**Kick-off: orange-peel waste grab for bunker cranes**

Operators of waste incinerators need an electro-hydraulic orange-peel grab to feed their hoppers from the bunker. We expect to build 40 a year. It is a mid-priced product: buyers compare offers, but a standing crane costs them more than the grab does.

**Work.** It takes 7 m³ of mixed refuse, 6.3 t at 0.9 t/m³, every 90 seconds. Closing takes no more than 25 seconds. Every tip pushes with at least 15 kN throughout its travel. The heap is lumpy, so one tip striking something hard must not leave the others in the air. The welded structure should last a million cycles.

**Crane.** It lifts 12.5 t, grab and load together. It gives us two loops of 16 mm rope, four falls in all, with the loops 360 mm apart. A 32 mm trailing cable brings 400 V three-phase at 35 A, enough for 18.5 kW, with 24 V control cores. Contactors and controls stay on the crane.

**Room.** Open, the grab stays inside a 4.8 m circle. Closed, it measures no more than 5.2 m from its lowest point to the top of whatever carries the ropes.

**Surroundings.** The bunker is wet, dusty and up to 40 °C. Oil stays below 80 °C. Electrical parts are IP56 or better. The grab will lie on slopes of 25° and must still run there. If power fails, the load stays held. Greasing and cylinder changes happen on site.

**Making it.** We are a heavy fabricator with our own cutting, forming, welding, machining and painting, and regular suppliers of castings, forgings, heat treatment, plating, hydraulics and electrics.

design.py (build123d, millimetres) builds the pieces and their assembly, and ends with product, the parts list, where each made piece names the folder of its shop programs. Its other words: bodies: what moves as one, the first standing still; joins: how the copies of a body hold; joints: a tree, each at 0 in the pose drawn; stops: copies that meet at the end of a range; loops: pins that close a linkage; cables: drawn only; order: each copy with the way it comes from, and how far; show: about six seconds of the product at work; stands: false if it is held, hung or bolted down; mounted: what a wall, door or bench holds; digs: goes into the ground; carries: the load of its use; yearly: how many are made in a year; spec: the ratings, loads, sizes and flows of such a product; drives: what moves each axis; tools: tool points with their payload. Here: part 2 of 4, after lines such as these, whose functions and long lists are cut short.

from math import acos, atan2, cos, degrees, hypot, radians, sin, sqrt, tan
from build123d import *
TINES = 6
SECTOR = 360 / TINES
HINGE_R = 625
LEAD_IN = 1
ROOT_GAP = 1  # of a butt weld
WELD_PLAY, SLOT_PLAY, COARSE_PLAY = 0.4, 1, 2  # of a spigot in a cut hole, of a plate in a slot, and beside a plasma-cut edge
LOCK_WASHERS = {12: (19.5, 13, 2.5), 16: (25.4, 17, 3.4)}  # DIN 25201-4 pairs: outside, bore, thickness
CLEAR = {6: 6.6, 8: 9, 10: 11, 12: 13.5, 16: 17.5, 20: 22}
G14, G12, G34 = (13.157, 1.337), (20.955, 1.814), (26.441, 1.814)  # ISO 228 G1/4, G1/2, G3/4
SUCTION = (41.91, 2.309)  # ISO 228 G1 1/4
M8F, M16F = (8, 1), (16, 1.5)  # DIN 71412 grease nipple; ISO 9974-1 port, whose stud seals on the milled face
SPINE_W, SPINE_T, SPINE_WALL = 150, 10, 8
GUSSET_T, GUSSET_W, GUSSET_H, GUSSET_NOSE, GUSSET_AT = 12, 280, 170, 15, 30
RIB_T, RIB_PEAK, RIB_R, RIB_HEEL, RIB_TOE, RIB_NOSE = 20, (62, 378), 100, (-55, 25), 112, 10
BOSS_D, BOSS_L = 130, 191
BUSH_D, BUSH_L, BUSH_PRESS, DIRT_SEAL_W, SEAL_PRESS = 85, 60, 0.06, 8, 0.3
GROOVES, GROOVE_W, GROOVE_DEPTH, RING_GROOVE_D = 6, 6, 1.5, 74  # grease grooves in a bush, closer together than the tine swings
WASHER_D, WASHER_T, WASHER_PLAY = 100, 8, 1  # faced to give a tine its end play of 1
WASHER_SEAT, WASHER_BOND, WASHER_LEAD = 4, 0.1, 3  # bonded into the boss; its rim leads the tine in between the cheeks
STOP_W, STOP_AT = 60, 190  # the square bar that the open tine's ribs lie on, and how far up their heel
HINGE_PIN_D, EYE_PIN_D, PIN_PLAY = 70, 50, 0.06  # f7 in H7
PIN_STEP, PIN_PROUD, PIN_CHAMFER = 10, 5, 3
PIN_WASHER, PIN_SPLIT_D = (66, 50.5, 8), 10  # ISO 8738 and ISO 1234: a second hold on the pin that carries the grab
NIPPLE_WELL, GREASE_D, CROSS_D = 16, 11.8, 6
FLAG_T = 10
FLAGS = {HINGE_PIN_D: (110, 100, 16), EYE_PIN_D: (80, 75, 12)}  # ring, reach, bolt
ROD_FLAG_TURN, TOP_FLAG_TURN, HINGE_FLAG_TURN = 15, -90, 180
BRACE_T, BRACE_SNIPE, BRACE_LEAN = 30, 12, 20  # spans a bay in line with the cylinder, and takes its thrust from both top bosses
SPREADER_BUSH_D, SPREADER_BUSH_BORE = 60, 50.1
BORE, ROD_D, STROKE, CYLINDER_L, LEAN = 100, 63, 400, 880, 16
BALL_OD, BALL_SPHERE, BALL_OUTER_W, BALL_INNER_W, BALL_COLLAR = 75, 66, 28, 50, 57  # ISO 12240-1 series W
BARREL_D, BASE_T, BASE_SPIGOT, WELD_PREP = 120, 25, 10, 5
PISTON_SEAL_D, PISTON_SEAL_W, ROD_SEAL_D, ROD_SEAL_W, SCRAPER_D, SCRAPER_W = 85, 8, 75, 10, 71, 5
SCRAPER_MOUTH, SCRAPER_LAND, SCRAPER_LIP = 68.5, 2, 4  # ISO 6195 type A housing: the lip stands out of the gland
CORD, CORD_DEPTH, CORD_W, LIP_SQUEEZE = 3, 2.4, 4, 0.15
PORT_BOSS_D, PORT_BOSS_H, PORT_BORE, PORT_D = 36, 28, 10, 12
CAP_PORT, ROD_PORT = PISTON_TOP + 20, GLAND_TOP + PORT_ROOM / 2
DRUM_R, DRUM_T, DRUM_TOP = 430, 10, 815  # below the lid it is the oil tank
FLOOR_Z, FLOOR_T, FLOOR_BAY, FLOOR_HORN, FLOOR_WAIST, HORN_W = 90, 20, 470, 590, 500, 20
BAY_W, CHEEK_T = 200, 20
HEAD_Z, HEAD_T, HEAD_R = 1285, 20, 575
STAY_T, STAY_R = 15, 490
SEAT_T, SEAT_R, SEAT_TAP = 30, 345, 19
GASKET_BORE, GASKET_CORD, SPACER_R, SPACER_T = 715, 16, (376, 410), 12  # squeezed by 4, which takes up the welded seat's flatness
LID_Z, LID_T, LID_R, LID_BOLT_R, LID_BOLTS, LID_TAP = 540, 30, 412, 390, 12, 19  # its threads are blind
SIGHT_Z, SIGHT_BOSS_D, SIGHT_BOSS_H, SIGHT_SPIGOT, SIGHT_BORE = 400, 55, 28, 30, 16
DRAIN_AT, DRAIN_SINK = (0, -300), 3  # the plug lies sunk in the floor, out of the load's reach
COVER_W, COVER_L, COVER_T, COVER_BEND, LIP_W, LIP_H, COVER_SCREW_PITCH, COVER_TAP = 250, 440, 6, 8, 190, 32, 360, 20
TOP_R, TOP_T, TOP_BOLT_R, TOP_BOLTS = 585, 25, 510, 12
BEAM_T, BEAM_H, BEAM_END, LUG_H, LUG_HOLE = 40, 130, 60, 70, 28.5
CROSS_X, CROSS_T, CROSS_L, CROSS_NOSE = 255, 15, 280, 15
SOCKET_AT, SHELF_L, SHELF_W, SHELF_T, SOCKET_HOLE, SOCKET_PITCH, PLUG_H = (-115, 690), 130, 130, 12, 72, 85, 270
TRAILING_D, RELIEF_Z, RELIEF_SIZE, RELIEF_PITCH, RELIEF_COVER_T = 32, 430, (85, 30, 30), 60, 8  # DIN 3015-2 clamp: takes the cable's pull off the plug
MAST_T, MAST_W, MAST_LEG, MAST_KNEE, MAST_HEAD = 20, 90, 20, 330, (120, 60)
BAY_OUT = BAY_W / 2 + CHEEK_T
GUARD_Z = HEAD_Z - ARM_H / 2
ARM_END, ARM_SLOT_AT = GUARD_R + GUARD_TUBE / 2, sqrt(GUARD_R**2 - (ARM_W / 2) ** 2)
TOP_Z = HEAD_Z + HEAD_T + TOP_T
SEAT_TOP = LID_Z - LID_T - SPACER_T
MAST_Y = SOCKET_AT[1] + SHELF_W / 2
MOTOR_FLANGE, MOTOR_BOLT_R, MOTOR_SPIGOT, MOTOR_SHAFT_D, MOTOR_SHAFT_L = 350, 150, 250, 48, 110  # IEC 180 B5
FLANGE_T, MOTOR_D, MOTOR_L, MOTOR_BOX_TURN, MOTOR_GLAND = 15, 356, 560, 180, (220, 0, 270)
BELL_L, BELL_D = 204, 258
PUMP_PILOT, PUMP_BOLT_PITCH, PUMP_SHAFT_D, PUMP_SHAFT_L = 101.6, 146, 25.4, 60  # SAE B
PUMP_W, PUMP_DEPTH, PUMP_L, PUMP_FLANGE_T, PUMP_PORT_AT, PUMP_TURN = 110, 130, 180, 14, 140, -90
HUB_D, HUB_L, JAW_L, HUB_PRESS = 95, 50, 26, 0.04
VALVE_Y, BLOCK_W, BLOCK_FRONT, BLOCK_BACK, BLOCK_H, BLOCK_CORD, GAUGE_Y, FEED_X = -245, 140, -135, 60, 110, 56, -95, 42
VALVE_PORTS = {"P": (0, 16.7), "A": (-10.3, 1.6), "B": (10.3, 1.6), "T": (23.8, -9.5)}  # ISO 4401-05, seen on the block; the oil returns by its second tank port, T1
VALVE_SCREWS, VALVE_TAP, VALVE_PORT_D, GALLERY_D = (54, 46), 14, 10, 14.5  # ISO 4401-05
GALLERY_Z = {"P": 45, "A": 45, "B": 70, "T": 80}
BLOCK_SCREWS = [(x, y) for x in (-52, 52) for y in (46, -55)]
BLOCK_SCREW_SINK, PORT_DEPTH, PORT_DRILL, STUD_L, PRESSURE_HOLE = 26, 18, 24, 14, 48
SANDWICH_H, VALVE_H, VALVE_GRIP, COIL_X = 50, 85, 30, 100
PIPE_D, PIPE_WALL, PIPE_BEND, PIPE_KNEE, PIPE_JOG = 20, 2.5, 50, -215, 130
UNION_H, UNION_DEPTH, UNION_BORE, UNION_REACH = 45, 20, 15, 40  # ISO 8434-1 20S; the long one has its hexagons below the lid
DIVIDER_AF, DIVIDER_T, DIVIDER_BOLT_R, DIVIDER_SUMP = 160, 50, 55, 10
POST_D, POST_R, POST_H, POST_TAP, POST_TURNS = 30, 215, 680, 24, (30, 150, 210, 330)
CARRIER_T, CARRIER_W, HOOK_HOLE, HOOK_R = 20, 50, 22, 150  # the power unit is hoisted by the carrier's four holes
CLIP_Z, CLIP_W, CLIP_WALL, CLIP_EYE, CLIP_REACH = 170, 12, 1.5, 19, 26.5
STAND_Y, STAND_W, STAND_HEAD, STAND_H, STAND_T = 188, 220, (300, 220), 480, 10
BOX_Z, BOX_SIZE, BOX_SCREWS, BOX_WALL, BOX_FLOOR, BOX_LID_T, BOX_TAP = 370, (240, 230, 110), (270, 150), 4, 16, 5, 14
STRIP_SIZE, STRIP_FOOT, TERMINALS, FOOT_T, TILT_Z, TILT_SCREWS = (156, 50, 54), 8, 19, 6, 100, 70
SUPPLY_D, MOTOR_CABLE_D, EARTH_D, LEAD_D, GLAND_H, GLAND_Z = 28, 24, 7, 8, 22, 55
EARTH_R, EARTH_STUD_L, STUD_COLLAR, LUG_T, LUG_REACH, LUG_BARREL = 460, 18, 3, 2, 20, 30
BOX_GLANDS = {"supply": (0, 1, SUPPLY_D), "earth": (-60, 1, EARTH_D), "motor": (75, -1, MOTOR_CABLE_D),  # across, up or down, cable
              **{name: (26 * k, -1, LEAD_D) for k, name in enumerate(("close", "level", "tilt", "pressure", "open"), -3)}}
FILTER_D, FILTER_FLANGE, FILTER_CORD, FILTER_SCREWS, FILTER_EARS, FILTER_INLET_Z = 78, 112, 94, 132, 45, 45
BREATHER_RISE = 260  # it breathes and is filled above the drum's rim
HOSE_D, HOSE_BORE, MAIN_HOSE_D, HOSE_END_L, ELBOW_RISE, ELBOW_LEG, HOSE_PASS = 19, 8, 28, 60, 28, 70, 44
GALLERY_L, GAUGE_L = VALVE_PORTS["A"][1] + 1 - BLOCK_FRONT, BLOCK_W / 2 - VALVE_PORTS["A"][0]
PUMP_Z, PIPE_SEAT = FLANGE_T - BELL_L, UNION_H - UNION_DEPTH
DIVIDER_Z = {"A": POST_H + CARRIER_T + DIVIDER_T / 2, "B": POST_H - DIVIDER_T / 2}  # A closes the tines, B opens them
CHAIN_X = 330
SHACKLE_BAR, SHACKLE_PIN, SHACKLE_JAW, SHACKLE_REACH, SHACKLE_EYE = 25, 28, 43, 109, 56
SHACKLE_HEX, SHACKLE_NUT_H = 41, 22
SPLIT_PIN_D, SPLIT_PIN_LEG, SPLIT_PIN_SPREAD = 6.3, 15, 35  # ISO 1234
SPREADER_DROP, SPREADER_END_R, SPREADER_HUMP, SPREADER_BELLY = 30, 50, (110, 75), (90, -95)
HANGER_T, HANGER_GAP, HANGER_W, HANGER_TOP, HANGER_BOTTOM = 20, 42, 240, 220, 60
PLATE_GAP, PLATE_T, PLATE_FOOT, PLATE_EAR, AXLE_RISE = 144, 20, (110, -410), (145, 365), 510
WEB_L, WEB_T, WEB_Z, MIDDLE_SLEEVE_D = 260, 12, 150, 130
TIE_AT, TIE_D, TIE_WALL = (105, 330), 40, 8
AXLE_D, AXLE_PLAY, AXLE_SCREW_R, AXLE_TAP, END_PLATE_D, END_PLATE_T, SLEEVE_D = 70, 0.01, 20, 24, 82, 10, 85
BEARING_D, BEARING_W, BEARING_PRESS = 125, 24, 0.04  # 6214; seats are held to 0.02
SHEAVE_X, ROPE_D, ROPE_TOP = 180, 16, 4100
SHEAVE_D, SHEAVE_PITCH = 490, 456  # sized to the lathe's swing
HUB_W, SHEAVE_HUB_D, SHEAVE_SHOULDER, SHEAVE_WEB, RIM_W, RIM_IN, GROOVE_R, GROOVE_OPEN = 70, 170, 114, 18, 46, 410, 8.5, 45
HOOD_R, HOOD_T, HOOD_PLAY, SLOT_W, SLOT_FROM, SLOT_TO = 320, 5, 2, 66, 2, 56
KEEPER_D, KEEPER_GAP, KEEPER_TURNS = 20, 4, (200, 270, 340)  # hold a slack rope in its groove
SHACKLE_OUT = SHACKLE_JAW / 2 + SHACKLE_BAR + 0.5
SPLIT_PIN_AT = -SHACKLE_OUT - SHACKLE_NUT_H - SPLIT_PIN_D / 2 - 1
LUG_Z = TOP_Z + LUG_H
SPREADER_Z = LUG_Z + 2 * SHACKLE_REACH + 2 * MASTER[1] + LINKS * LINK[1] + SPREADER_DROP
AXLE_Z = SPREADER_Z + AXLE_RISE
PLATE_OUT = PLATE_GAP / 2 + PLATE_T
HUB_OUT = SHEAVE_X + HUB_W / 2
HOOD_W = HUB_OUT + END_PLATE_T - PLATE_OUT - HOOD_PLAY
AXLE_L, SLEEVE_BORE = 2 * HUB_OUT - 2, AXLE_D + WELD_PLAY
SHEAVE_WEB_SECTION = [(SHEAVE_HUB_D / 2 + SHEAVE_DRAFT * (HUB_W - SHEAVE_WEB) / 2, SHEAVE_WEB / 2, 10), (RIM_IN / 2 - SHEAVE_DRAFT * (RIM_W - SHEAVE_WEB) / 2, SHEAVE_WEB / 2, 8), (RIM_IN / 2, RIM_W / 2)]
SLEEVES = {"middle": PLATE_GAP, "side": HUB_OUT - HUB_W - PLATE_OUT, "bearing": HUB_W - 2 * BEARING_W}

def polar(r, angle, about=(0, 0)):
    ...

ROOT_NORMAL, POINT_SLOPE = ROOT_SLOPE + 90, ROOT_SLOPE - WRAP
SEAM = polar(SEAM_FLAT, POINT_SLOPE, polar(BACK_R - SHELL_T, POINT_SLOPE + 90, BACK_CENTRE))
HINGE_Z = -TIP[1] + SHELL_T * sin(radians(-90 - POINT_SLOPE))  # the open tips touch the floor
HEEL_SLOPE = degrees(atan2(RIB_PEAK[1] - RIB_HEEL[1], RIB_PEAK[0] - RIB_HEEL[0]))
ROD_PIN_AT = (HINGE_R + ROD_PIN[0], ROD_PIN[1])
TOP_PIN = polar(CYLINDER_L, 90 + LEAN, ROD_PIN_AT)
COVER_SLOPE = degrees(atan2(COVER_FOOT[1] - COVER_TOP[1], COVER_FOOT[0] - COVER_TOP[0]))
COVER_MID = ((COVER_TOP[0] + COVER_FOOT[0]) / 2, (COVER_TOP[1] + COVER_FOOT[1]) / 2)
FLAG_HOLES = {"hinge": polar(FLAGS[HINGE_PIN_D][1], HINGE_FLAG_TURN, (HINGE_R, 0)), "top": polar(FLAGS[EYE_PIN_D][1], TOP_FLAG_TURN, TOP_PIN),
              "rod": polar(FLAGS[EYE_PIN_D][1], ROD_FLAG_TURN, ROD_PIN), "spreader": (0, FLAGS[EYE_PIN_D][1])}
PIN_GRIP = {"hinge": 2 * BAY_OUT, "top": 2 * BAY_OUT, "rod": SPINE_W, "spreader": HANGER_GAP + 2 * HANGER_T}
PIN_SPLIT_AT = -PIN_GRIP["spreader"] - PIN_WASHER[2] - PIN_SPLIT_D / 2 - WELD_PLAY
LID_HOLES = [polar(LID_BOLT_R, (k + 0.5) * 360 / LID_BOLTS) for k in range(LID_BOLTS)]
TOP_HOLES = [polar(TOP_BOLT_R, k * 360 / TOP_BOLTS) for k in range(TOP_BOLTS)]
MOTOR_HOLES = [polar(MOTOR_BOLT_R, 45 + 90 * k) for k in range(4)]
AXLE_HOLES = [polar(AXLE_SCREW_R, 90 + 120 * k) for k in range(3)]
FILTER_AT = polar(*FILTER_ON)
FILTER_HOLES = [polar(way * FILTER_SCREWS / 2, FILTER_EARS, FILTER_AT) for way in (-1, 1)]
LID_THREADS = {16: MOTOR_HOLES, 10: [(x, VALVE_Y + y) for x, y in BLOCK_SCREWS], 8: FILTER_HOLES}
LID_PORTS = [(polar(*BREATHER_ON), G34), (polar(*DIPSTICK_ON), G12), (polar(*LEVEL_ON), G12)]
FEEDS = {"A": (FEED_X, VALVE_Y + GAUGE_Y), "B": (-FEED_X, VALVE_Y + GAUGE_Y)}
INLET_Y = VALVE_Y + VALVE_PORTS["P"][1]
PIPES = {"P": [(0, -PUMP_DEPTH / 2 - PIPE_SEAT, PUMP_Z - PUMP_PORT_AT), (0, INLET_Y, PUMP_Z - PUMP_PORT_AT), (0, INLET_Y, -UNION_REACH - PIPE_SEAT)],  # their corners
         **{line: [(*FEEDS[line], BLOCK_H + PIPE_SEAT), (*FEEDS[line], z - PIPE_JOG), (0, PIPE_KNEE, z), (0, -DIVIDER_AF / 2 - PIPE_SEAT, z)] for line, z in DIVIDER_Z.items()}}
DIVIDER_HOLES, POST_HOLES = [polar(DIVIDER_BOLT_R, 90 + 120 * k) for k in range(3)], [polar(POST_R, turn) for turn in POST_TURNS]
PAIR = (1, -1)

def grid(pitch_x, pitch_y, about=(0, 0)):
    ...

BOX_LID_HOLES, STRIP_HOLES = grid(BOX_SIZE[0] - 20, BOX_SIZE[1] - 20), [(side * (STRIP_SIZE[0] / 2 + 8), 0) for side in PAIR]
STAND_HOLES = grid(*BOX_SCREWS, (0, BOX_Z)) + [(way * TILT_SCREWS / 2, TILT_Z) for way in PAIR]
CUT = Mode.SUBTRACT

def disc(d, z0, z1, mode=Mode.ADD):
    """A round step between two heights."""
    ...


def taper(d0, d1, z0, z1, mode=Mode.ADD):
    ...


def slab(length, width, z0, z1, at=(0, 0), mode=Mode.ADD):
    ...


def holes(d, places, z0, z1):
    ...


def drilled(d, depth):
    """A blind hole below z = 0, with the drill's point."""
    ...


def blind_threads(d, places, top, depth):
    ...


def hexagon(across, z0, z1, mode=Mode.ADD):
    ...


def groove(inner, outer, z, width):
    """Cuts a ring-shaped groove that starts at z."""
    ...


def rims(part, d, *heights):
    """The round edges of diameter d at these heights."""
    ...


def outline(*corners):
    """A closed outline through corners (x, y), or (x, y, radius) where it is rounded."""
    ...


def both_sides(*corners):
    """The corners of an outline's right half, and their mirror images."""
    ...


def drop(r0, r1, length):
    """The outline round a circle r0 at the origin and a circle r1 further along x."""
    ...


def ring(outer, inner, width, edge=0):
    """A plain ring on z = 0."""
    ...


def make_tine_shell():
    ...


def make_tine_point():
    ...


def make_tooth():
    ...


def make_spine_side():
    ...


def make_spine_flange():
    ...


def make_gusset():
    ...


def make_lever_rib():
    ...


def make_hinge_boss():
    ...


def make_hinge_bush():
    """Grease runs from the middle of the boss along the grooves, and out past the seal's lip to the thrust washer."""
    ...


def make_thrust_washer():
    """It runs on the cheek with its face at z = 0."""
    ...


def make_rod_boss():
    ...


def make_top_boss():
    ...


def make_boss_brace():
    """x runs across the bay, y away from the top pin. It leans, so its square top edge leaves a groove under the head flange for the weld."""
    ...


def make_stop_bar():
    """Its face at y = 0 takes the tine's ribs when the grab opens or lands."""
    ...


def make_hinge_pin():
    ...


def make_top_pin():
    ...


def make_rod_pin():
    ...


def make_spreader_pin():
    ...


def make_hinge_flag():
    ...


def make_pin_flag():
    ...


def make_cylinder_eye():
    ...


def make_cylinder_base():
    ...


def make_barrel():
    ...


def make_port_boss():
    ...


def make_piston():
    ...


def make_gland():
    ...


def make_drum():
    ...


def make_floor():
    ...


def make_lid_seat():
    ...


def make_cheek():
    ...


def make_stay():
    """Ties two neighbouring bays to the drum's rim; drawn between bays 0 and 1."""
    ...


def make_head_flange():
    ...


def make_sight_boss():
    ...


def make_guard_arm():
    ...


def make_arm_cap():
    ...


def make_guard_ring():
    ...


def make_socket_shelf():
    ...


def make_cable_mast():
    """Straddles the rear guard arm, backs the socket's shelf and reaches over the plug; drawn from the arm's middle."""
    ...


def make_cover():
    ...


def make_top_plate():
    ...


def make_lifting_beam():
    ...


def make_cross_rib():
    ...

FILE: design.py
# ---------------------------------------------------------------- power unit
def make_lid():
    with BuildPart() as part:
        disc(2 * LID_R, -LID_T, 0)
        disc(BELL_D + 2 * COARSE_PLAY, -LID_T, 0, CUT)
        holes(CLEAR[12], LID_HOLES, -LID_T, 0)
        holes(PRESSURE_HOLE, [(0, INLET_Y)], -LID_T, 0)
        holes(FILTER_D + 2 * COARSE_PLAY, [FILTER_AT], -LID_T, 0)
        for at, thread in LID_PORTS:
            holes(thread[0], [at], -LID_T, 0)
        for d, places in LID_THREADS.items():
            blind_threads(d, places, 0, LID_TAP)
    return part.part


def make_lid_spacer():
    """The lid's screws clamp through it, and it backs the gasket and sets its squeeze."""
    with BuildPart() as part:
        add(ring(2 * SPACER_R[1], 2 * SPACER_R[0], SPACER_T))
        holes(CLEAR[12], LID_HOLES, 0, SPACER_T)
    return part.part


# Mouths of the valve block's ports, z pointing out
BLOCK_PORTS = {
    "P": Pos(*VALVE_PORTS["P"], 0) * Rot(180, 0, 0),
    "T": Pos(BLOCK_W / 2, VALVE_PORTS["T"][1], GALLERY_Z["T"]) * Rot(0, 90, 0),
    **{line: Pos(x, y - VALVE_Y, BLOCK_H) for line, (x, y) in FEEDS.items()},
}
GAUGE_PORTS = {name: Pos(side * BLOCK_W / 2, y, GALLERY_Z[line]) * Rot(0, 90 * side, 0) for name, line, side, y in (
    ("A", "A", 1, GAUGE_Y), ("B", "B", -1, GAUGE_Y), ("P", "P", 1, VALVE_PORTS["P"][1]), ("switch", "P", -1, VALVE_PORTS["P"][1]))}
GALLERY_MOUTHS = [Pos(VALVE_PORTS[line][0], BLOCK_FRONT, GALLERY_Z[line]) * Rot(90, 0, 0) for line in "AB"]


def make_valve_block():
    with BuildPart() as part:
        slab(BLOCK_W, BLOCK_BACK - BLOCK_FRONT, 0, BLOCK_H, (0, (BLOCK_BACK + BLOCK_FRONT) / 2))
        for line, at in VALVE_PORTS.items():
            with Locations((*at, BLOCK_H)):
                drilled(VALVE_PORT_D, BLOCK_H - (0 if line == "P" else GALLERY_Z[line]))
        holes(6, grid(*VALVE_SCREWS), BLOCK_H - VALVE_TAP, BLOCK_H)
        holes(5, grid(*VALVE_SCREWS), BLOCK_H - VALVE_TAP - 3, BLOCK_H)
        holes(CLEAR[10], BLOCK_SCREWS, 0, BLOCK_H)
        holes(18, BLOCK_SCREWS, BLOCK_H - BLOCK_SCREW_SINK, BLOCK_H)
        with Locations(*BLOCK_PORTS.values()):
            disc(G34[0], -PORT_DEPTH, 0, CUT)
            disc(G34[0] - 2, -PORT_DRILL, 0, CUT)
        with Locations(*GAUGE_PORTS.values(), *GALLERY_MOUTHS):
            disc(M16F[0], -PORT_DEPTH, 0, CUT)
        with Locations(*GALLERY_MOUTHS):
            drilled(GALLERY_D, GALLERY_L)
        with BuildSketch():
            with Locations(VALVE_PORTS["P"]):
                Circle(BLOCK_CORD / 2 + CORD_W)
                Circle(BLOCK_CORD / 2, mode=CUT)
        extrude(amount=CORD_DEPTH, mode=CUT)
        for line in "AB":
            with Locations(BLOCK_PORTS[line]):
                drilled(PORT_D, BLOCK_H - GALLERY_Z[line])
            with Locations(GAUGE_PORTS[line]):
                drilled(GALLERY_D, GAUGE_L)
        with Locations(BLOCK_PORTS["T"]):
            drilled(GALLERY_D, BLOCK_W / 2 - VALVE_PORTS["T"][0])
        with Locations(GAUGE_PORTS["P"]):
            disc(GALLERY_D, -BLOCK_W, 0, CUT)
    return part.part


def pipe(line):
    """Seamless hydraulic tube, bent cold."""
    corners = [Vector(corner) for corner in PIPES[line]]
    with BuildPart() as part:
        with BuildLine() as path:
            end = corners[0]
            for before, corner, after in zip(corners, corners[1:], corners[2:]):
                coming, going = (corner - before).normalized(), (after - corner).normalized()
                run = PIPE_BEND * tan(radians(coming.get_angle(going) / 2))
                Line(end, corner - coming * run)
                end = TangentArc(corner - coming * run, corner + going * run, tangent=coming) @ 1
            Line(end, corners[-1])
        with BuildSketch(Plane(corners[0], z_dir=corners[1] - corners[0])):
            Circle(PIPE_D / 2)
            Circle(PIPE_D / 2 - PIPE_WALL, mode=CUT)
        sweep(path=path.line)
    return part.part


def make_pressure_pipe():
    return pipe("P")


def make_closing_pipe():
    return pipe("A")


def make_opening_pipe():
    return pipe("B")


# Mouths of a distributor's ports, z pointing out
DIVIDER_OUTLETS = [Rot(0, 0, SECTOR * k) * Pos(DIVIDER_AF / 2, 0) * Rot(0, 90, 0) for k in range(TINES)]
DIVIDER_INLET = Pos(0, -DIVIDER_AF / 2) * Rot(90, 0, 0)


def make_distributor():
    """Shares the oil of one valve port among the six cylinders; every way is drilled straight in from its own port."""
    with BuildPart() as part:
        with BuildSketch():
            RegularPolygon(DIVIDER_AF / 2, TINES, major_radius=False, rotation=SECTOR / 2)
            with Locations((0, -DIVIDER_AF)):
                Rectangle(DIVIDER_AF, DIVIDER_AF, mode=CUT)
        extrude(amount=DIVIDER_T / 2, both=True)
        holes(CLEAR[10], DIVIDER_HOLES, -DIVIDER_T / 2, DIVIDER_T / 2)
        for mouths, size, bore, depth in (([DIVIDER_INLET], G34, GALLERY_D, DIVIDER_AF / 2 + DIVIDER_SUMP), (DIVIDER_OUTLETS, G12, PORT_BORE, DIVIDER_AF / 2 - PORT_BORE / 2)):
            with Locations(*mouths):
                disc(size[0], -PORT_DEPTH, 0, CUT)
                drilled(size[0] - 2, PORT_DRILL)
                drilled(bore, depth)
    return part.part


def make_carrier():
    """Holds the two distributors over the motor."""
    with BuildPart() as part:
        with BuildSketch() as plan:
            Circle(DIVIDER_AF / 2 - 5)
            for turn in POST_TURNS[:2]:
                SlotCenterToCenter(2 * POST_R, CARRIER_W, rotation=turn)
        extrude(plan.sketch, CARRIER_T)
        holes(CLEAR[10], DIVIDER_HOLES, 0, CARRIER_T)
        holes(CLEAR[12], POST_HOLES, 0, CARRIER_T)
        holes(HOOK_HOLE, [polar(HOOK_R, turn) for turn in POST_TURNS], 0, CARRIER_T)
    return part.part


def make_carrier_post():
    with BuildPart() as part:
        disc(POST_D, 0, POST_H)
        blind_threads(12, [(0, 0)], POST_H, POST_TAP)
    return part.part


def make_box_stand():
    with BuildPart() as part:
        shoulder = STAND_H - STAND_HEAD[1]
        extrude(outline(*both_sides((STAND_W / 2, 0), (STAND_W / 2, shoulder - 40, 30), (STAND_HEAD[0] / 2, shoulder, 30), (STAND_HEAD[0] / 2, STAND_H, 15))), STAND_T)
        holes(6, STAND_HOLES, 0, STAND_T)
    return part.part


# ---------------------------------------------------------------- spreader and sheave block
def make_spreader():
    end = CHAIN_X + SPREADER_END_R
    with BuildPart() as part:
        extrude(outline(*both_sides((*SPREADER_BELLY, 300), (end, -SPREADER_DROP - SPREADER_END_R, 45), (end, SPREADER_END_R - SPREADER_DROP, 45),
                                    (2 * SPREADER_HUMP[0], SPREADER_END_R - SPREADER_DROP, 100), (*SPREADER_HUMP, 40))), BEAM_T)
        disc(SPREADER_BUSH_D, 0, BEAM_T, CUT)
        chamfer(rims(part, SPREADER_BUSH_D, 0, BEAM_T), LEAD_IN)
        holes(LUG_HOLE, [(side * CHAIN_X, -SPREADER_DROP) for side in PAIR], 0, BEAM_T)
    return part.part


def make_spreader_bush():
    with BuildPart() as part:
        add(ring(SPREADER_BUSH_D + BUSH_PRESS, SPREADER_BUSH_BORE, BEAM_T, LEAD_IN))
        disc(SPREADER_BUSH_BORE + 2 * GROOVE_DEPTH, (BEAM_T - GROOVE_W) / 2, (BEAM_T + GROOVE_W) / 2, CUT)
    return part.part


def make_hanger():
    shoulder = AXLE_RISE + PLATE_FOOT[1]
    with BuildPart() as part:
        extrude(outline(*both_sides((HANGER_W / 2, -HANGER_BOTTOM, 60), (HANGER_W / 2, shoulder, 10), (PLATE_GAP / 2, shoulder), (PLATE_GAP / 2, HANGER_TOP))), HANGER_T)
        disc(EYE_PIN_D, 0, HANGER_T, CUT)
        chamfer(rims(part, EYE_PIN_D, 0, HANGER_T), LEAD_IN)
        holes(FLAGS[EYE_PIN_D][2], [FLAG_HOLES["spreader"]], 0, HANGER_T)
    return part.part


def make_block_plate():
    with BuildPart() as part:
        with BuildSketch():
            Circle(HOOD_R)
            add(outline(*both_sides((*PLATE_FOOT, 30), (2 * PLATE_FOOT[0], -HOOD_R / 2), (PLATE_EAR[0] + 30, HOOD_R / 2), (*PLATE_EAR, 40))))
        extrude(amount=PLATE_T, dir=(0, 0, 1))
        disc(AXLE_D, 0, PLATE_T, CUT)
        chamfer(rims(part, AXLE_D, 0, PLATE_T), LEAD_IN)
        holes(CLEAR[20], [(side * TIE_AT[0], TIE_AT[1]) for side in PAIR], 0, PLATE_T)
    return part.part


def make_block_web():
    with BuildPart() as part:
        slab(PLATE_GAP, WEB_L, 0, WEB_T)
    return part.part


def make_tie_spacer():
    return ring(TIE_D, TIE_D - 2 * TIE_WALL, PLATE_GAP)


def make_axle():
    with BuildPart() as part:
        disc(AXLE_D - AXLE_PLAY, -AXLE_L / 2, AXLE_L / 2)
        chamfer(part.edges().filter_by(GeomType.CIRCLE), 2 * LEAD_IN)
        for side in PAIR:
            holes(12, AXLE_HOLES, side * (AXLE_L / 2 - AXLE_TAP), side * AXLE_L / 2)
            holes(10.2, AXLE_HOLES, side * (AXLE_L / 2 - AXLE_TAP - 6), side * AXLE_L / 2)
    return part.part


def make_middle_sleeve():
    return ring(MIDDLE_SLEEVE_D, SLEEVE_BORE, SLEEVES["middle"], LEAD_IN)


def make_side_sleeve():
    return ring(SLEEVE_D, SLEEVE_BORE, SLEEVES["side"], LEAD_IN)


def make_bearing_sleeve():
    return ring(SLEEVE_D, SLEEVE_BORE, SLEEVES["bearing"], LEAD_IN)


def make_end_plate():
    with BuildPart() as part:
        disc(END_PLATE_D, 0, END_PLATE_T)
        holes(CLEAR[12], AXLE_HOLES, 0, END_PLATE_T)
    return part.part


def make_sheave():
    apex = (SHEAVE_PITCH - ROPE_D) / 2 + GROOVE_R - GROOVE_R / sin(radians(GROOVE_OPEN / 2))
    mouth = (SHEAVE_D / 2 + 1 - apex) * tan(radians(GROOVE_OPEN / 2))
    with BuildPart() as part:
        half = [(0, HUB_W / 2), (SHEAVE_HUB_D / 2, HUB_W / 2), *SHEAVE_WEB_SECTION, (SHEAVE_D / 2, RIM_W / 2)]
        revolve(Plane.XZ * outline(*half, *[(c[0], -c[1], *c[2:]) for c in reversed(half)]), Axis.Z)
        revolve(Plane.XZ * outline((apex, 0, GROOVE_R), (SHEAVE_D / 2 + 1, -mouth), (SHEAVE_D / 2 + 1, mouth)), Axis.Z, mode=CUT)
        disc(SHEAVE_SHOULDER, -HUB_W / 2, HUB_W / 2, CUT)
        for side in PAIR:
            disc(BEARING_D - BEARING_PRESS, side * SLEEVES["bearing"] / 2, side * HUB_W / 2, CUT)
        chamfer(rims(part, BEARING_D - BEARING_PRESS, -HUB_W / 2, HUB_W / 2), LEAD_IN)
    return part.part


def make_hood_band():
    """The sheave guard's rim, with a slot for each rope fall; y is up."""
    with BuildPart() as part:
        disc(2 * HOOD_R, 0, HOOD_W)
        disc(2 * (HOOD_R - HOOD_T), 0, HOOD_W, CUT)
        slab(ROOT_GAP, HOOD_R, 0, HOOD_W, (0, -HOOD_R), CUT)  # root gap of the seam, drawn without its weld
        with BuildSketch(Plane.XY.offset(SHEAVE_X - PLATE_OUT - HOOD_PLAY)):
            for turn in (SLOT_FROM, 180 - SLOT_TO):
                add(outline((0, 0), polar(2 * HOOD_R, turn), polar(2 * HOOD_R, turn + SLOT_TO - SLOT_FROM)))
        extrude(amount=SLOT_W / 2, both=True, mode=CUT)
    return part.part


def make_rope_keeper():
    with BuildPart() as part:
        disc(KEEPER_D, 0, HOOD_W)
    return part.part


def make_hood_disc():
    with BuildPart() as part:
        disc(2 * HOOD_R, 0, HOOD_T)
        holes(CLEAR[12], AXLE_HOLES, 0, HOOD_T)
    return part.part


# ---------------------------------------------------------------- bought parts
HEX = {8: (13, 5.3), 10: (16, 6.4), 12: (18, 7.5), 16: (24, 10), 20: (30, 12.5)}  # ISO 4017: across flats, head


def make_bolt(d, length):
    with BuildPart() as part:
        hexagon(HEX[d][0], 0, HEX[d][1])
        disc(d, -length, 0)
        chamfer(rims(part, d, -length), 0.6)
    return part.part


def make_cap_screw(d, length):
    with BuildPart() as part:
        disc({6: 10, 8: 13, 10: 16, 12: 18}[d], 0, d)
        disc(d, -length, 0)
        chamfer(rims(part, d, -length), 0.6)
        hexagon({6: 5, 8: 6, 10: 8, 12: 10}[d], 0.45 * d, d, CUT)
    return part.part


def make_button_screw():
    with BuildPart() as part:
        disc(14, 0, 0.7)
        taper(14, 6.5, 0.7, 4.4)
        disc(8, -20, 0)
        hexagon(5, 1.8, 4.4, CUT)
    return part.part


def make_set_screw(d, length):
    with BuildPart() as part:
        disc(d, -length, 0)
        hexagon(d / 2, -0.4 * length, 0, CUT)
    return part.part


def make_lock_nut(d):
    across, height = HEX[d][0], {8: 9.2, 10: 11.4, 20: 24}[d]
    with BuildPart() as part:
        hexagon(across, 0, 0.75 * height)
        taper(0.94 * across, 0.8 * across, 0.75 * height, height)
        disc(d, 0, height, CUT)
    return part.part


def make_lock_washer(d):
    return ring(*LOCK_WASHERS[d])


def make_o_ring(bore, cord=CORD):
    with BuildPart() as part:
        Torus((bore + cord) / 2, cord / 2)
    return part.part


def make_scraper():
    """Its lip is drawn as it stands free, into the rod."""
    rod, tip = ROD_D / 2, SCRAPER_W + SCRAPER_LIP
    with BuildPart() as part:
        revolve(Plane.XZ * outline((rod + 0.5, 0), (SCRAPER_D / 2, 0), (SCRAPER_D / 2, SCRAPER_W), (SCRAPER_MOUTH / 2 - 0.2, SCRAPER_W), (rod + 0.8, tip), (rod - 0.3, tip), (rod + 0.5, SCRAPER_W)), Axis.Z)
    return part.part


def make_lip_seal(seat_d, face_d, width):
    """Its lip is drawn as it stands free, into the rod, pin or bore that it presses on; a plain section for each kind"""
    half = ((0, 0), (0.3, 0), (0.5, 0.12), (0.7, 0), (1, 0), (1 + LIP_SQUEEZE, 0.25))
    profile = [*half, *[(across, 1 - along) for across, along in reversed(half)]]
    with BuildPart() as part:
        revolve(Plane.XZ * outline(*[((seat_d + (face_d - seat_d) * across) / 2, width * along) for across, along in profile]), Axis.Z)
    return part.part


def make_split_ring(outer, inner, width, gap):
    with BuildPart() as part:
        add(ring(outer, inner, width))
        slab(outer, gap, 0, width, (outer / 2, 0), CUT)
    return part.part


def make_ball_outer():
    with BuildPart() as part:
        disc(BALL_OD, -BALL_OUTER_W / 2, BALL_OUTER_W / 2)
        Sphere(BALL_SPHERE / 2 + 0.04, mode=CUT)
    return part.part


def make_ball_inner():
    with BuildPart() as part:
        Sphere(BALL_SPHERE / 2)
        disc(BALL_OD, -BALL_INNER_W / 2, BALL_INNER_W / 2, Mode.INTERSECT)
        disc(BALL_COLLAR, -BALL_INNER_W / 2, BALL_INNER_W / 2)
        disc(EYE_PIN_D, -BALL_INNER_W / 2, BALL_INNER_W / 2, CUT)
    return part.part


def fitting(thread, across, hex_h, d, height, bore=0, stud=STUD_L):
    """What screws into a port at z = 0: stud, hexagon and a round body."""
    with BuildPart() as part:
        disc(thread[0], -stud, 0)
        hexagon(across, 0, hex_h)
        disc(d, hex_h, height)
        chamfer(rims(part, d, height) + rims(part, thread[0], -stud), 0.8)
        if bore:
            disc(bore, -stud, height, CUT)
    return part.part


def make_hose_elbow():
    with BuildPart() as part:
        add(fitting(G12, 27, 10, 24, ELBOW_RISE + 12))
        with Locations(Pos(0, 0, ELBOW_RISE) * Rot(0, 90, 0)):
            disc(18, 0, 25)
            disc(24, 25, ELBOW_LEG)
            disc(HOSE_BORE, 0, ELBOW_LEG, CUT)
        disc(10, -STUD_L, ELBOW_RISE + 5, CUT)
    return part.part


def make_union(reach=0):
    """A stud union with its nut; a long one has a plain neck under its hexagon."""
    top = reach + UNION_H
    with BuildPart() as part:
        disc(G34[0], -STUD_L, 0)
        chamfer(rims(part, G34[0], -STUD_L), 0.8)
        disc(31, 0, reach + 6)
        hexagon(32, reach, reach + 12)
        disc(28, reach, top)
        hexagon(36, top - 20, top)
        disc(UNION_BORE, -STUD_L, top, CUT)
        disc(PIPE_D, top - UNION_DEPTH, top, CUT)
    return part.part


def make_drain_plug():
    with BuildPart() as part:
        disc(G34[0], -STUD_L, 0)
        chamfer(rims(part, G34[0], -STUD_L), 0.8)
        hexagon(12, -8, 0, CUT)
    return part.part


def make_breather():
    with BuildPart() as part:
        add(fitting(G34, 32, 20, 30, BREATHER_RISE))
        disc(70, BREATHER_RISE - 1, BREATHER_RISE + 55)
        chamfer(rims(part, 70, BREATHER_RISE + 55), 5)
    return part.part


def make_probe(d, depth, head, height):
    """A dipstick or level switch: its stem reaches into the oil."""
    with BuildPart() as part:
        add(fitting(G12, 27, 12, head, height))
        disc(d, -depth, 0)
    return part.part


def make_cable_clamp():
    """One half; the cable runs along y, at z = 0."""
    length, width, height = RELIEF_SIZE
    with BuildPart() as part:
        slab(length, width, -height, 0)
        Cylinder(TRAILING_D / 2, width, rotation=(90, 0, 0), mode=CUT)
        holes(CLEAR[10], [(side * RELIEF_PITCH / 2, 0) for side in PAIR], -height, 0)
    return part.part


def make_clamp_cover():
    with BuildPart() as part:
        slab(*RELIEF_SIZE[:2], 0, RELIEF_COVER_T)
        holes(CLEAR[10], [(side * RELIEF_PITCH / 2, 0) for side in PAIR], 0, RELIEF_COVER_T)
    return part.part


def make_lead_clip():
    """Grips a post, and has an eye for two leads."""
    with BuildPart() as part:
        disc(POST_D + 2 * CLIP_WALL, -CLIP_W / 2, CLIP_W / 2)
        with Locations(Pos(CLIP_REACH, 0) * Rot(90, 0, 0)):
            disc(CLIP_EYE + 2 * CLIP_WALL, -CLIP_W / 2, CLIP_W / 2)
            disc(CLIP_EYE, -CLIP_W / 2, CLIP_W / 2, CUT)
        disc(POST_D, -CLIP_W / 2, CLIP_W / 2, CUT)
    return part.part


def keyed(d, key, z0, z1, mode=Mode.ADD):
    """A shaft end with its parallel key, or the bore that takes it."""
    disc(d, z0, z1, mode)
    slab(key / 2 + d / 2 - 3, key, z0, z1, ((key / 2 + d / 2 - 3) / 2, 0), mode)


def make_motor():
    with BuildPart() as part:
        disc(MOTOR_FLANGE, 0, FLANGE_T)
        disc(MOTOR_SPIGOT, -5, 0)
        disc(230, FLANGE_T, 90)
        disc(MOTOR_D - 50, 90, MOTOR_L - 130)
        with BuildSketch(Plane.XY.offset(100)):
            with PolarLocations(MOTOR_D / 2 - 16, 28):
                Rectangle(28, 6)
        extrude(amount=MOTOR_L - 230)
        disc(MOTOR_D, MOTOR_L - 130, MOTOR_L)
        fillet(rims(part, MOTOR_D, MOTOR_L), 30)
        for d in range(80, 280, 50):
            groove(d, d + 30, MOTOR_L - 6, 6)  # fan inlet
        slab(120, 150, MOTOR_GLAND[2], MOTOR_GLAND[2] + 150, (MOTOR_GLAND[0] - 15, 0))  # terminal box
        with Locations(MOTOR_GLAND):
            disc(40, -GLAND_H, 0)
        holes(19, MOTOR_HOLES, 0, FLANGE_T)
        disc(55.1, -5, 400, CUT)
    return part.part


def make_motor_shaft():
    with BuildPart() as part:
        disc(55, 0, 400)
        disc(MOTOR_SHAFT_D, -MOTOR_SHAFT_L, 0)
        keyed(MOTOR_SHAFT_D, 14, -MOTOR_SHAFT_L, -10)
    return part.part


def make_bell_housing():
    with BuildPart() as part:
        disc(MOTOR_FLANGE, 0, FLANGE_T)
        disc(BELL_D, -LID_T, 0)
        taper(200, BELL_D, PUMP_Z, -LID_T)
        taper(180, 235, PUMP_Z + 16, FLANGE_T, CUT)
        disc(MOTOR_SPIGOT + 0.1, FLANGE_T - 6, FLANGE_T, CUT)
        disc(PUMP_PILOT + 0.1, PUMP_Z, 0, CUT)
        holes(CLEAR[16], MOTOR_HOLES, 0, FLANGE_T)
        holes(12, [(0, side * PUMP_BOLT_PITCH / 2) for side in PAIR], PUMP_Z, PUMP_Z + 16)
    return part.part


def jaws(start, width, count, inner, z0, z1):
    with BuildSketch(Plane.XY.offset(z0)) as section:
        for k in range(count):
            turn = start + 360 / count * k
            add(outline((0, 0), polar(HUB_D, turn), polar(HUB_D, turn + width)))
        Circle(HUB_D / 2 - 1, mode=Mode.INTERSECT)
        Circle(inner / 2, mode=CUT)
    extrude(section.sketch, z1 - z0, dir=(0, 0, 1))


def make_coupling_hub(d, key):
    with BuildPart() as part:
        disc(HUB_D, 0, HUB_L)
        jaws(-15, 30, 3, 62, 2 - JAW_L, 0)
        keyed(d - HUB_PRESS, key, 0, HUB_L, CUT)
    return part.part


def make_spider():
    with BuildPart() as part:
        disc(60, 0, JAW_L)
        jaws(15, 30, 6, 40, 0, JAW_L)
        disc(40, 0, JAW_L, CUT)
    return part.part


def make_pump():
    with BuildPart() as part:
        with BuildSketch():
            SlotOverall(PUMP_BOLT_PITCH + 34, PUMP_W, rotation=90)
        extrude(amount=-PUMP_FLANGE_T)
        disc(PUMP_PILOT, 0, 9.5)
        slab(PUMP_DEPTH, PUMP_W, -PUMP_L, -PUMP_FLANGE_T)
        slab(40, 90, 10 - PUMP_L, 60 - PUMP_L, (-PUMP_DEPTH / 2 - 20, 0))  # pressure regulator
        holes(14, [(0, side * PUMP_BOLT_PITCH / 2) for side in PAIR], -PUMP_FLANGE_T, 0)
        disc(30.1, -60, 9.5, CUT)
        with Locations(Pos(0, 0, -PUMP_PORT_AT) * Rot(0, 90, 0)):
            disc(G34[0], PUMP_DEPTH / 2 - PORT_DEPTH, PUMP_DEPTH, CUT)
        disc(SUCTION[0], -PUMP_L, PORT_DEPTH - PUMP_L, CUT)
    return part.part


def make_pump_shaft():
    with BuildPart() as part:
        disc(30, -60, 12)
        keyed(PUMP_SHAFT_D, 8, 12, PUMP_SHAFT_L)
    return part.part

def valve_body(length, height):
    slab(length, 70, 0, height)
    holes(CLEAR[6], grid(*VALVE_SCREWS), 0, height)


def make_relief_valve():
    with BuildPart() as part:
        valve_body(120, SANDWICH_H)
        with Locations(Pos(0, 0, SANDWICH_H / 2) * Rot(0, 90, 0)):
            for side in PAIR:
                disc(32, side * 60, side * 95)
                disc(16, side * 95, side * 115)
        holes(VALVE_PORT_D, VALVE_PORTS.values(), 0, SANDWICH_H)
    return part.part


def make_holding_valve():
    with BuildPart() as part:
        valve_body(120, SANDWICH_H)
        with Locations(Pos(0, 0, SANDWICH_H / 2) * Rot(0, 90, 0)):
            for side in PAIR:
                disc(32, side * 60, side * 80)
                disc(14, side * 80, side * 98)
        holes(VALVE_PORT_D, VALVE_PORTS.values(), 0, SANDWICH_H)
    return part.part


def make_solenoid_valve():
    with BuildPart() as part:
        valve_body(102, VALVE_H)
        holes(12, grid(*VALVE_SCREWS), VALVE_GRIP, VALVE_H)
        holes(VALVE_PORT_D, VALVE_PORTS.values(), 0, 15)
        for side in PAIR:
            with Locations(Pos(0, 0, 38) * Rot(0, 90, 0)):
                disc(56, side * 51, side * 140)
            slab(30, 30, 60, VALVE_H + 15, (side * COIL_X, 0))  # EN 175301-803 plug
    return part.part


def make_filter():
    with BuildPart() as part:
        with BuildSketch():
            SlotOverall(FILTER_SCREWS + 24, 60, rotation=FILTER_EARS)
        extrude(amount=10)
        disc(FILTER_FLANGE, 0, 10)
        groove(FILTER_CORD, FILTER_CORD + 2 * CORD_W, 0, CORD_DEPTH)
        disc(92, 0, 85)
        hexagon(32, 85, 97)
        disc(FILTER_D, -220, 0)
        disc(34, -300, -220)
        with Locations(Pos(0, 0, FILTER_INLET_Z) * Rot(90, 0, 0)):
            disc(44, 0, 55)
            disc(G34[0], 55 - PORT_DEPTH, 55, CUT)
        holes(CLEAR[8], [(x - FILTER_AT[0], y - FILTER_AT[1]) for x, y in FILTER_HOLES], 0, 10)
    return part.part


def make_terminal_box():
    width, height, depth = BOX_SIZE
    rim = depth - BOX_LID_T
    with BuildPart() as part:
        with BuildSketch():
            RectangleRounded(width, height, 8)
        extrude(amount=rim)
        slab(width - 2 * BOX_WALL, height - 2 * BOX_WALL, BOX_FLOOR, rim, mode=CUT)
        with Locations(*BOX_LID_HOLES):
            slab(14, 14, 0, rim)
            disc(6, rim - BOX_TAP, rim, CUT)
        holes(6, STRIP_HOLES, 0, BOX_FLOOR)
        slab(BOX_SCREWS[0] + 20, BOX_SCREWS[1] + 20, 0, FOOT_T)
        holes(CLEAR[6], grid(*BOX_SCREWS), 0, FOOT_T)
        for x, up, d in BOX_GLANDS.values():
            with Locations(Pos(x, 0, GLAND_Z) * Rot(-90 * up, 0, 0)):
                disc(d + 12, height / 2, height / 2 + GLAND_H)
                disc(d + 0.5, height / 4, height / 2 + GLAND_H, CUT)
    return part.part


def make_terminal_box_lid():
    with BuildPart() as part:
        with BuildSketch():
            RectangleRounded(*BOX_SIZE[:2], 8)
        extrude(amount=BOX_LID_T)
        holes(CLEAR[6], BOX_LID_HOLES, 0, BOX_LID_T)
    return part.part


def make_terminal_strip():
    length, width, height = STRIP_SIZE
    with BuildPart() as part:
        slab(length + 30, 35, 0, STRIP_FOOT)  # on its 35 mm rail
        slab(length, width, STRIP_FOOT, height)
        holes(CLEAR[6], STRIP_HOLES, 0, STRIP_FOOT)
        holes(5, [((k + 0.5) * length / TERMINALS - length / 2, side * width / 4) for k in range(TERMINALS) for side in PAIR], height - 8, height)
    return part.part


def make_tilt_switch():
    with BuildPart() as part:
        slab(TILT_SCREWS + 16, 40, 0, FOOT_T)
        slab(50, 50, 0, 35)
        holes(CLEAR[6], [(side * TILT_SCREWS / 2, 0) for side in PAIR], 0, FOOT_T)
    return part.part


def make_socket():
    with BuildPart() as part:
        with BuildSketch():
            RectangleRounded(SOCKET_PITCH + 20, SOCKET_PITCH + 20, 10)
        extrude(amount=8)
        disc(90, 8, 70)
        disc(SOCKET_HOLE - 2, -50, 0)
        disc(40, -72, -50)
        keyed(70.2, 10, 20, 70, CUT)
        holes(CLEAR[6], grid(SOCKET_PITCH, SOCKET_PITCH), 0, 8)
    return part.part


def make_plug():
    with BuildPart() as part:
        keyed(70.2, 10, 20, 70)
        disc(96, 70, 95)
        taper(84, 64, 95, PLUG_H - 50)
        disc(50, PLUG_H - 50, PLUG_H)  # cable clamp
    return part.part


def make_link(bar, length, width):
    """An oval link that stands along z in the xz plane; the inside of its lower end is at the origin."""
    with BuildPart() as part:
        with BuildLine(Plane.XZ) as path:
            r, low, high = (width + bar) / 2, width / 2, length - width / 2
            Line((r, low), (r, high))
            CenterArc((0, high), r, 0, 180)
            Line((-r, high), (-r, low))
            CenterArc((0, low), r, 180, 180)
        with BuildSketch(Plane.XY.offset(low)):
            with Locations((r, 0)):
                Circle(bar / 2)
        sweep(path=path.line)
    return part.part


def make_shackle():
    """A dee shackle: its pin lies along z, its bow toward +y."""
    r = (SHACKLE_JAW + SHACKLE_BAR) / 2
    crown = SHACKLE_REACH - SHACKLE_JAW / 2
    with BuildPart() as part:
        with BuildLine(Plane.YZ) as path:
            Line((0, -r), (crown, -r))
            CenterArc((crown, 0), r, -90, 180)
            Line((crown, r), (0, r))
        with BuildSketch(Plane.XZ):
            with Locations((0, -r)):
                Circle(SHACKLE_BAR / 2)
        sweep(path=path.line)
        for side in PAIR:
            disc(SHACKLE_EYE, side * (SHACKLE_JAW / 2 - 0.5), side * (SHACKLE_JAW / 2 + SHACKLE_BAR + 0.5))
        disc(SHACKLE_PIN + 0.5, -SHACKLE_OUT, SHACKLE_OUT, CUT)
    return part.part


def make_shackle_pin():
    with BuildPart() as part:
        disc(SHACKLE_PIN, SPLIT_PIN_AT - 1.5 * SPLIT_PIN_D, SHACKLE_OUT)
        hexagon(SHACKLE_HEX, SHACKLE_OUT, SHACKLE_OUT + 17)
        with Locations((0, 0, SPLIT_PIN_AT)):
            Cylinder(SPLIT_PIN_D / 2, SHACKLE_HEX, rotation=(90, 0, 0), mode=CUT)
    return part.part


def make_shackle_nut():
    with BuildPart() as part:
        hexagon(SHACKLE_HEX, -SHACKLE_OUT - SHACKLE_NUT_H, -SHACKLE_OUT)
        disc(SHACKLE_PIN, -2 * SHACKLE_OUT, 0, CUT)
    return part.part


def make_split_pin(d, shaft):
    """It lies along y; its legs are spread after fitting. In the hole they are drawn as one"""
    out, eye = shaft / 2, round(1.9 * d)
    with BuildPart() as part:
        with Locations(Rot(-90, 0, 0)):
            disc(d - 0.1, -out - 2, out + eye / 2)
        with Locations((0, out + eye / 2)):
            disc(eye, -d / 2 + 0.5, d / 2 - 0.5)
        with Locations(*[Pos(side * d / 6, 0.8 - out) * Rot(90, side * SPLIT_PIN_SPREAD, 0) for side in PAIR]):
            disc(d / 2 - 0.3, 0.5, SPLIT_PIN_LEG)
    return part.part


def make_earth_stud():
    with BuildPart() as part:
        disc(16, 0, STUD_COLLAR)
        disc(8, 0, EARTH_STUD_L)
    return part.part


def make_earth_lug():
    with BuildPart() as part:
        extrude(drop(8, 5, LUG_REACH), LUG_T, dir=(0, 0, 1))
        with Locations((LUG_REACH, 0)):
            disc(9, 0, LUG_BARREL)
        disc(8.4, 0, LUG_T, CUT)
    return part.part


# ---------------------------------------------------------------- places
GRAB = Pos(0, 0, HINGE_Z)
FLIP, UPRIGHT = Rot(180, 0, 0), Rot(90, 0, 0)
TURNED = [GRAB * Rot(0, 0, SECTOR * k) for k in range(TINES)]
BETWEEN = [turned * Rot(0, 0, SECTOR / 2) for turned in TURNED]
BAYS = [turned * UPRIGHT for turned in TURNED]  # x outward, y up, z along the pins
HINGES = [bay * Pos(HINGE_R, 0) for bay in BAYS]
TOPS = [bay * Pos(*TOP_PIN) for bay in BAYS]
ENDS = [bay * Pos(*ROD_PIN_AT) for bay in BAYS]
RAMS = [top * Rot(0, 0, LEAN) * UPRIGHT for top in TOPS]  # z down the cylinder
EYES = [top * Rot(0, 0, LEAN) * Rot(0, 180, 0) for top in TOPS] + [end * Rot(0, 0, LEAN + 180) for end in ENDS]
POINTS = [hinge * Pos(*SEAM) * Rot(0, 0, POINT_SLOPE) * Rot(-90, 0, 0) for hinge in HINGES]  # x to the tip, z out of the back
COVERS = [bay * Pos(*COVER_MID) * Rot(0, 0, COVER_SLOPE) * Rot(-90, 0, 0) for bay in BAYS]
CAP_PORTS, ROD_PORTS = ([ram * Pos(-BARREL_D / 2 - PORT_BOSS_H, 0, z) * Rot(0, -90, 0) for ram in RAMS] for z in (CAP_PORT, ROD_PORT))
LID = GRAB * Pos(0, 0, LID_Z)
MOTOR = LID * Pos(0, 0, FLANGE_T) * Rot(0, 0, MOTOR_BOX_TURN)
PUMP = LID * Pos(0, 0, PUMP_Z) * Rot(0, 0, PUMP_TURN)
COUPLING = LID * Pos(0, 0, FLANGE_T - MOTOR_SHAFT_L)
BLOCK = LID * Pos(0, VALVE_Y)
VALVE = BLOCK * Pos(0, 0, BLOCK_H + 2 * SANDWICH_H)
STAND = LID * Pos(0, STAND_Y) * Rot(0, 0, 180) * UPRIGHT
BOX, TILT = (STAND * Pos(0, z, STAND_T) for z in (BOX_Z, TILT_Z))
DIVIDERS = [LID * Pos(0, 0, z) for z in DIVIDER_Z.values()]
OUTLETS = [at * mouth for at in DIVIDERS for mouth in DIVIDER_OUTLETS]
POSTS = [LID * Rot(0, 0, turn) * Pos(POST_R, 0) for turn in POST_TURNS]
MAIN_ENDS = [BLOCK * BLOCK_PORTS["T"], LID * Pos(*FILTER_AT, FILTER_INLET_Z) * UPRIGHT * Pos(0, 0, 55)]
UNIONS = [*[BLOCK * BLOCK_PORTS[line] for line in FEEDS], *[at * DIVIDER_INLET for at in DIVIDERS], PUMP * Pos(PUMP_DEPTH / 2, 0, -PUMP_PORT_AT) * Rot(0, 90, 0)]
CAP_ELBOWS, ROD_ELBOWS = ([at * Rot(0, 0, 180) for at in ports] for ports in (CAP_PORTS, ROD_PORTS))
MAST = GRAB * Pos(0, MAST_Y + MAST_T, GUARD_Z) * UPRIGHT
RELIEF = MAST * Pos(SOCKET_AT[0], RELIEF_Z, MAST_T + RELIEF_SIZE[2])
SOCKET = GRAB * Pos(*SOCKET_AT, GUARD_Z + SHELF_T / 2)
EARTH = GRAB * Pos(0, EARTH_R, DRUM_TOP - STAY_T) * Rot(0, 0, 180)
SIGHT = GRAB * Pos(0, -DRUM_R, SIGHT_Z) * UPRIGHT
ROCKER = GRAB * Pos(0, 0, SPREADER_Z) * UPRIGHT
AXLE = GRAB * Pos(0, 0, AXLE_Z) * Rot(0, 0, 90) * UPRIGHT  # z along the axle, y up
SIDES = [AXLE, AXLE * Rot(0, 180, 0)]
SHACKLES = [GRAB * Pos(side * CHAIN_X, 0, z) * UPRIGHT * Rot(0, 0, turn) for z, turn in ((LUG_Z, 0), (SPREADER_Z - SPREADER_DROP, 180)) for side in PAIR]
CHAIN_FOOT = LUG_Z + SHACKLE_REACH
PINS = {"hinge": [hinge * Rot(0, 0, HINGE_FLAG_TURN) * FLIP * Pos(0, 0, BAY_OUT) for hinge in HINGES],
        "top": [top * Rot(0, 0, TOP_FLAG_TURN) * FLIP * Pos(0, 0, BAY_OUT) for top in TOPS],
        "rod": [end * Rot(0, 0, ROD_FLAG_TURN) * FLIP * Pos(0, 0, SPINE_W / 2) for end in ENDS],
        "spreader": [ROCKER * Rot(0, 0, 90) * Pos(0, 0, PIN_GRIP["spreader"] / 2)]}
EYE_PINS = PINS["top"] + PINS["rod"] + PINS["spreader"]
# Where the bolts that have lock washers bear
TOP_SEATS, MOTOR_SEATS, LID_SEATS = [GRAB * Pos(*at, TOP_Z) for at in TOP_HOLES], [LID * Pos(*at, 2 * FLANGE_T) for at in MOTOR_HOLES], [LID * Pos(*at) for at in LID_HOLES]
HINGE_FLAG_SEATS, PIN_FLAG_SEATS = ([at * Pos(FLAGS[d][1], 0, FLAG_T) for at in pins] for d, pins in ((HINGE_PIN_D, PINS["hinge"]), (EYE_PIN_D, EYE_PINS)))
POST_SEATS = [post * Pos(0, 0, POST_H + CARRIER_T) for post in POSTS]
AXLE_SEATS = [side * Pos(*at, HUB_OUT + END_PLATE_T + HOOD_T) for side in SIDES for at in AXLE_HOLES]


def facing(place, z):
    """A pair of places at z to either side of a joint's middle, each looking inward."""
    return [place * Pos(0, 0, -z), place * FLIP * Pos(0, 0, -z)]


def on_washers(d, seats):
    return [seat * Pos(0, 0, LOCK_WASHERS[d][2]) for seat in seats]


def copies(piece, places):
    return [place * piece for place in places]


if __name__ == "__main__":
    assembly = Compound(children=[
        GRAB * make_drum(),  # Drum-1
        GRAB * Pos(0, 0, FLOOR_Z) * make_floor(),  # Floor-1
        GRAB * Pos(0, 0, SEAT_TOP - SEAT_T) * make_lid_seat(),  # Lid seat-1
        *copies(make_cheek(), [bay * Pos(0, 0, z) for bay in BAYS for z in (-BAY_OUT, BAY_W / 2)]),  # Cheek
        *copies(make_stop_bar(), [hinge * Pos(*polar(STOP_AT, HEEL_SLOPE, RIB_HEEL)) * Rot(0, 0, HEEL_SLOPE) for hinge in HINGES]),  # Stop bar
        *copies(make_top_boss(), [at for top in TOPS for at in facing(top, BAY_OUT)]),  # Top boss
        *copies(make_boss_brace(), [top * Rot(0, 0, BRACE_LEAN) * Rot(0, 90, 0) * Pos(0, 0, -BRACE_T / 2) for top in TOPS]),  # Boss brace
        *copies(make_stay(), [turned * Pos(0, 0, DRUM_TOP - 2 * STAY_T) for turned in TURNED]),  # Stay
        GRAB * Pos(0, 0, HEAD_Z) * make_head_flange(),  # Head flange-1
        SIGHT * make_sight_boss(),  # Sight boss-1
        SIGHT * Pos(0, 0, SIGHT_BOSS_H) * fitting(G34, 36, 9, 28, 11),  # Sight glass-1
        GRAB * Pos(*DRAIN_AT, FLOOR_Z + DRAIN_SINK) * FLIP * make_drain_plug(),  # Drain plug-1
        *copies(make_guard_arm(), [at * Pos(0, 0, GUARD_Z) for at in BETWEEN]),  # Guard arm
        *copies(make_arm_cap(), [at * Pos(ARM_END, 0, GUARD_Z) * Rot(0, 0, 90) * UPRIGHT for at in BETWEEN]),  # Arm cap
        GRAB * Pos(0, 0, GUARD_Z) * make_guard_ring(),  # Guard ring-1
        SOCKET * Pos(0, 0, -SHELF_T) * make_socket_shelf(),  # Socket shelf-1
        MAST * make_cable_mast(),  # Cable mast-1
        *copies(make_cable_clamp(), facing(RELIEF, 0)),  # Cable clamp
        RELIEF * Pos(0, 0, RELIEF_SIZE[2]) * make_clamp_cover(),  # Clamp cover-1
        *copies(make_cap_screw(10, 90), [RELIEF * Pos(side * RELIEF_PITCH / 2, 0, RELIEF_SIZE[2] + RELIEF_COVER_T) for side in PAIR]),  # Clamp screw
        *copies(make_cover(), COVERS),  # Cover
        *copies(make_button_screw(), [cover * Pos(*at, COVER_T) for cover in COVERS for at in grid(COVER_SCREW_PITCH, BAY_W + CHEEK_T)]),  # Cover screw
        GRAB * Pos(0, 0, TOP_Z - TOP_T) * make_top_plate(),  # Top plate-1
        GRAB * Pos(0, BEAM_T / 2, TOP_Z) * UPRIGHT * make_lifting_beam(),  # Lifting beam-1
        *copies(make_cross_rib(), [GRAB * Pos(x * CROSS_X, y * BEAM_T / 2, TOP_Z) * Rot(0, 0, 90 * y) * UPRIGHT * Pos(0, 0, -CROSS_T / 2) for x in PAIR for y in PAIR]),  # Cross rib
        *copies(make_lock_washer(16), TOP_SEATS),  # Top washer
        *copies(make_bolt(16, 45), on_washers(16, TOP_SEATS)),  # Top bolt

        *copies(make_tine_shell(), HINGES),  # Tine shell
        *copies(make_tine_point(), POINTS),  # Tine point
        *copies(make_tooth(), [point * FLIP for point in POINTS]),  # Tooth
        *copies(make_spine_side(), [hinge * Pos(0, 0, z) for hinge in HINGES for z in (-SPINE_W / 2, SPINE_W / 2 - SPINE_WALL)]),  # Spine side
        *copies(make_spine_flange(), HINGES),  # Spine flange
        *copies(make_gusset(), [point * Pos(GUSSET_AT - side * GUSSET_T / 2, -side * SPINE_W / 2) * Rot(0, 0, -90 * side) * Rot(-90, 0, 0) for point in POINTS for side in PAIR[::-1]]),  # Gusset
        *copies(make_lever_rib(), [hinge * Pos(0, 0, z) for hinge in HINGES for z in (-SPINE_W / 2, SPINE_W / 2 - RIB_T)]),  # Lever rib
        *copies(make_rod_boss(), [at for end in ENDS for at in facing(end, SPINE_W / 2)]),  # Rod boss
        *copies(make_hinge_boss(), [hinge * Pos(0, 0, -BOSS_L / 2) for hinge in HINGES]),  # Hinge boss
        *copies(make_hinge_bush(), [at for hinge in HINGES for at in facing(hinge, BOSS_L / 2 - WASHER_SEAT - DIRT_SEAL_W)]),  # Hinge bush
        *copies(make_lip_seal(BUSH_D + SEAL_PRESS, HINGE_PIN_D, DIRT_SEAL_W - 1), [at for hinge in HINGES for at in facing(hinge, BOSS_L / 2 - WASHER_SEAT - 1)]),  # Dirt seal
        *copies(make_thrust_washer(), [at for hinge in HINGES for at in facing(hinge, BOSS_L / 2 - WASHER_SEAT + WASHER_T)]),  # Thrust washer

        *copies(make_hinge_pin(), PINS["hinge"]),  # Hinge pin
        *copies(make_top_pin(), PINS["top"]),  # Top pin
        *copies(make_rod_pin(), PINS["rod"]),  # Rod pin
        *copies(make_spreader_pin(), PINS["spreader"]),  # Spreader pin
        *copies(make_hinge_flag(), PINS["hinge"]),  # Hinge flag
        *copies(make_pin_flag(), EYE_PINS),  # Pin flag
        *copies(make_lock_washer(16), HINGE_FLAG_SEATS),  # Hinge flag washer
        *copies(make_lock_washer(12), PIN_FLAG_SEATS),  # Pin flag washer
        *copies(make_bolt(16, 30), on_washers(16, HINGE_FLAG_SEATS)),  # Hinge flag bolt
        *copies(make_bolt(12, 25), on_washers(12, PIN_FLAG_SEATS)),  # Pin flag bolt
        *copies(fitting(G14, 14, 6, 6.5, 15, stud=8), [at * Pos(0, 0, FLAG_T + PIN_PROUD - NIPPLE_WELL) for at in PINS["hinge"] + PINS["spreader"]]),  # Grease nipple
        PINS["spreader"][0] * Pos(0, 0, -PIN_GRIP["spreader"] - PIN_WASHER[2]) * ring(*PIN_WASHER),  # Spreader pin washer-1
        PINS["spreader"][0] * Pos(0, 0, PIN_SPLIT_AT) * make_split_pin(PIN_SPLIT_D, EYE_PIN_D),  # Spreader split pin-1

        *copies(make_barrel(), RAMS),  # Barrel
        *copies(make_cylinder_base(), RAMS),  # Cylinder base
        *copies(make_cylinder_eye(), EYES),  # Cylinder eye
        *copies(make_port_boss(), [at * Pos(0, 0, -PORT_BOSS_H) for at in CAP_PORTS + ROD_PORTS]),  # Port boss
        *copies(make_gland(), RAMS),  # Gland
        *copies(make_piston(), RAMS),  # Piston
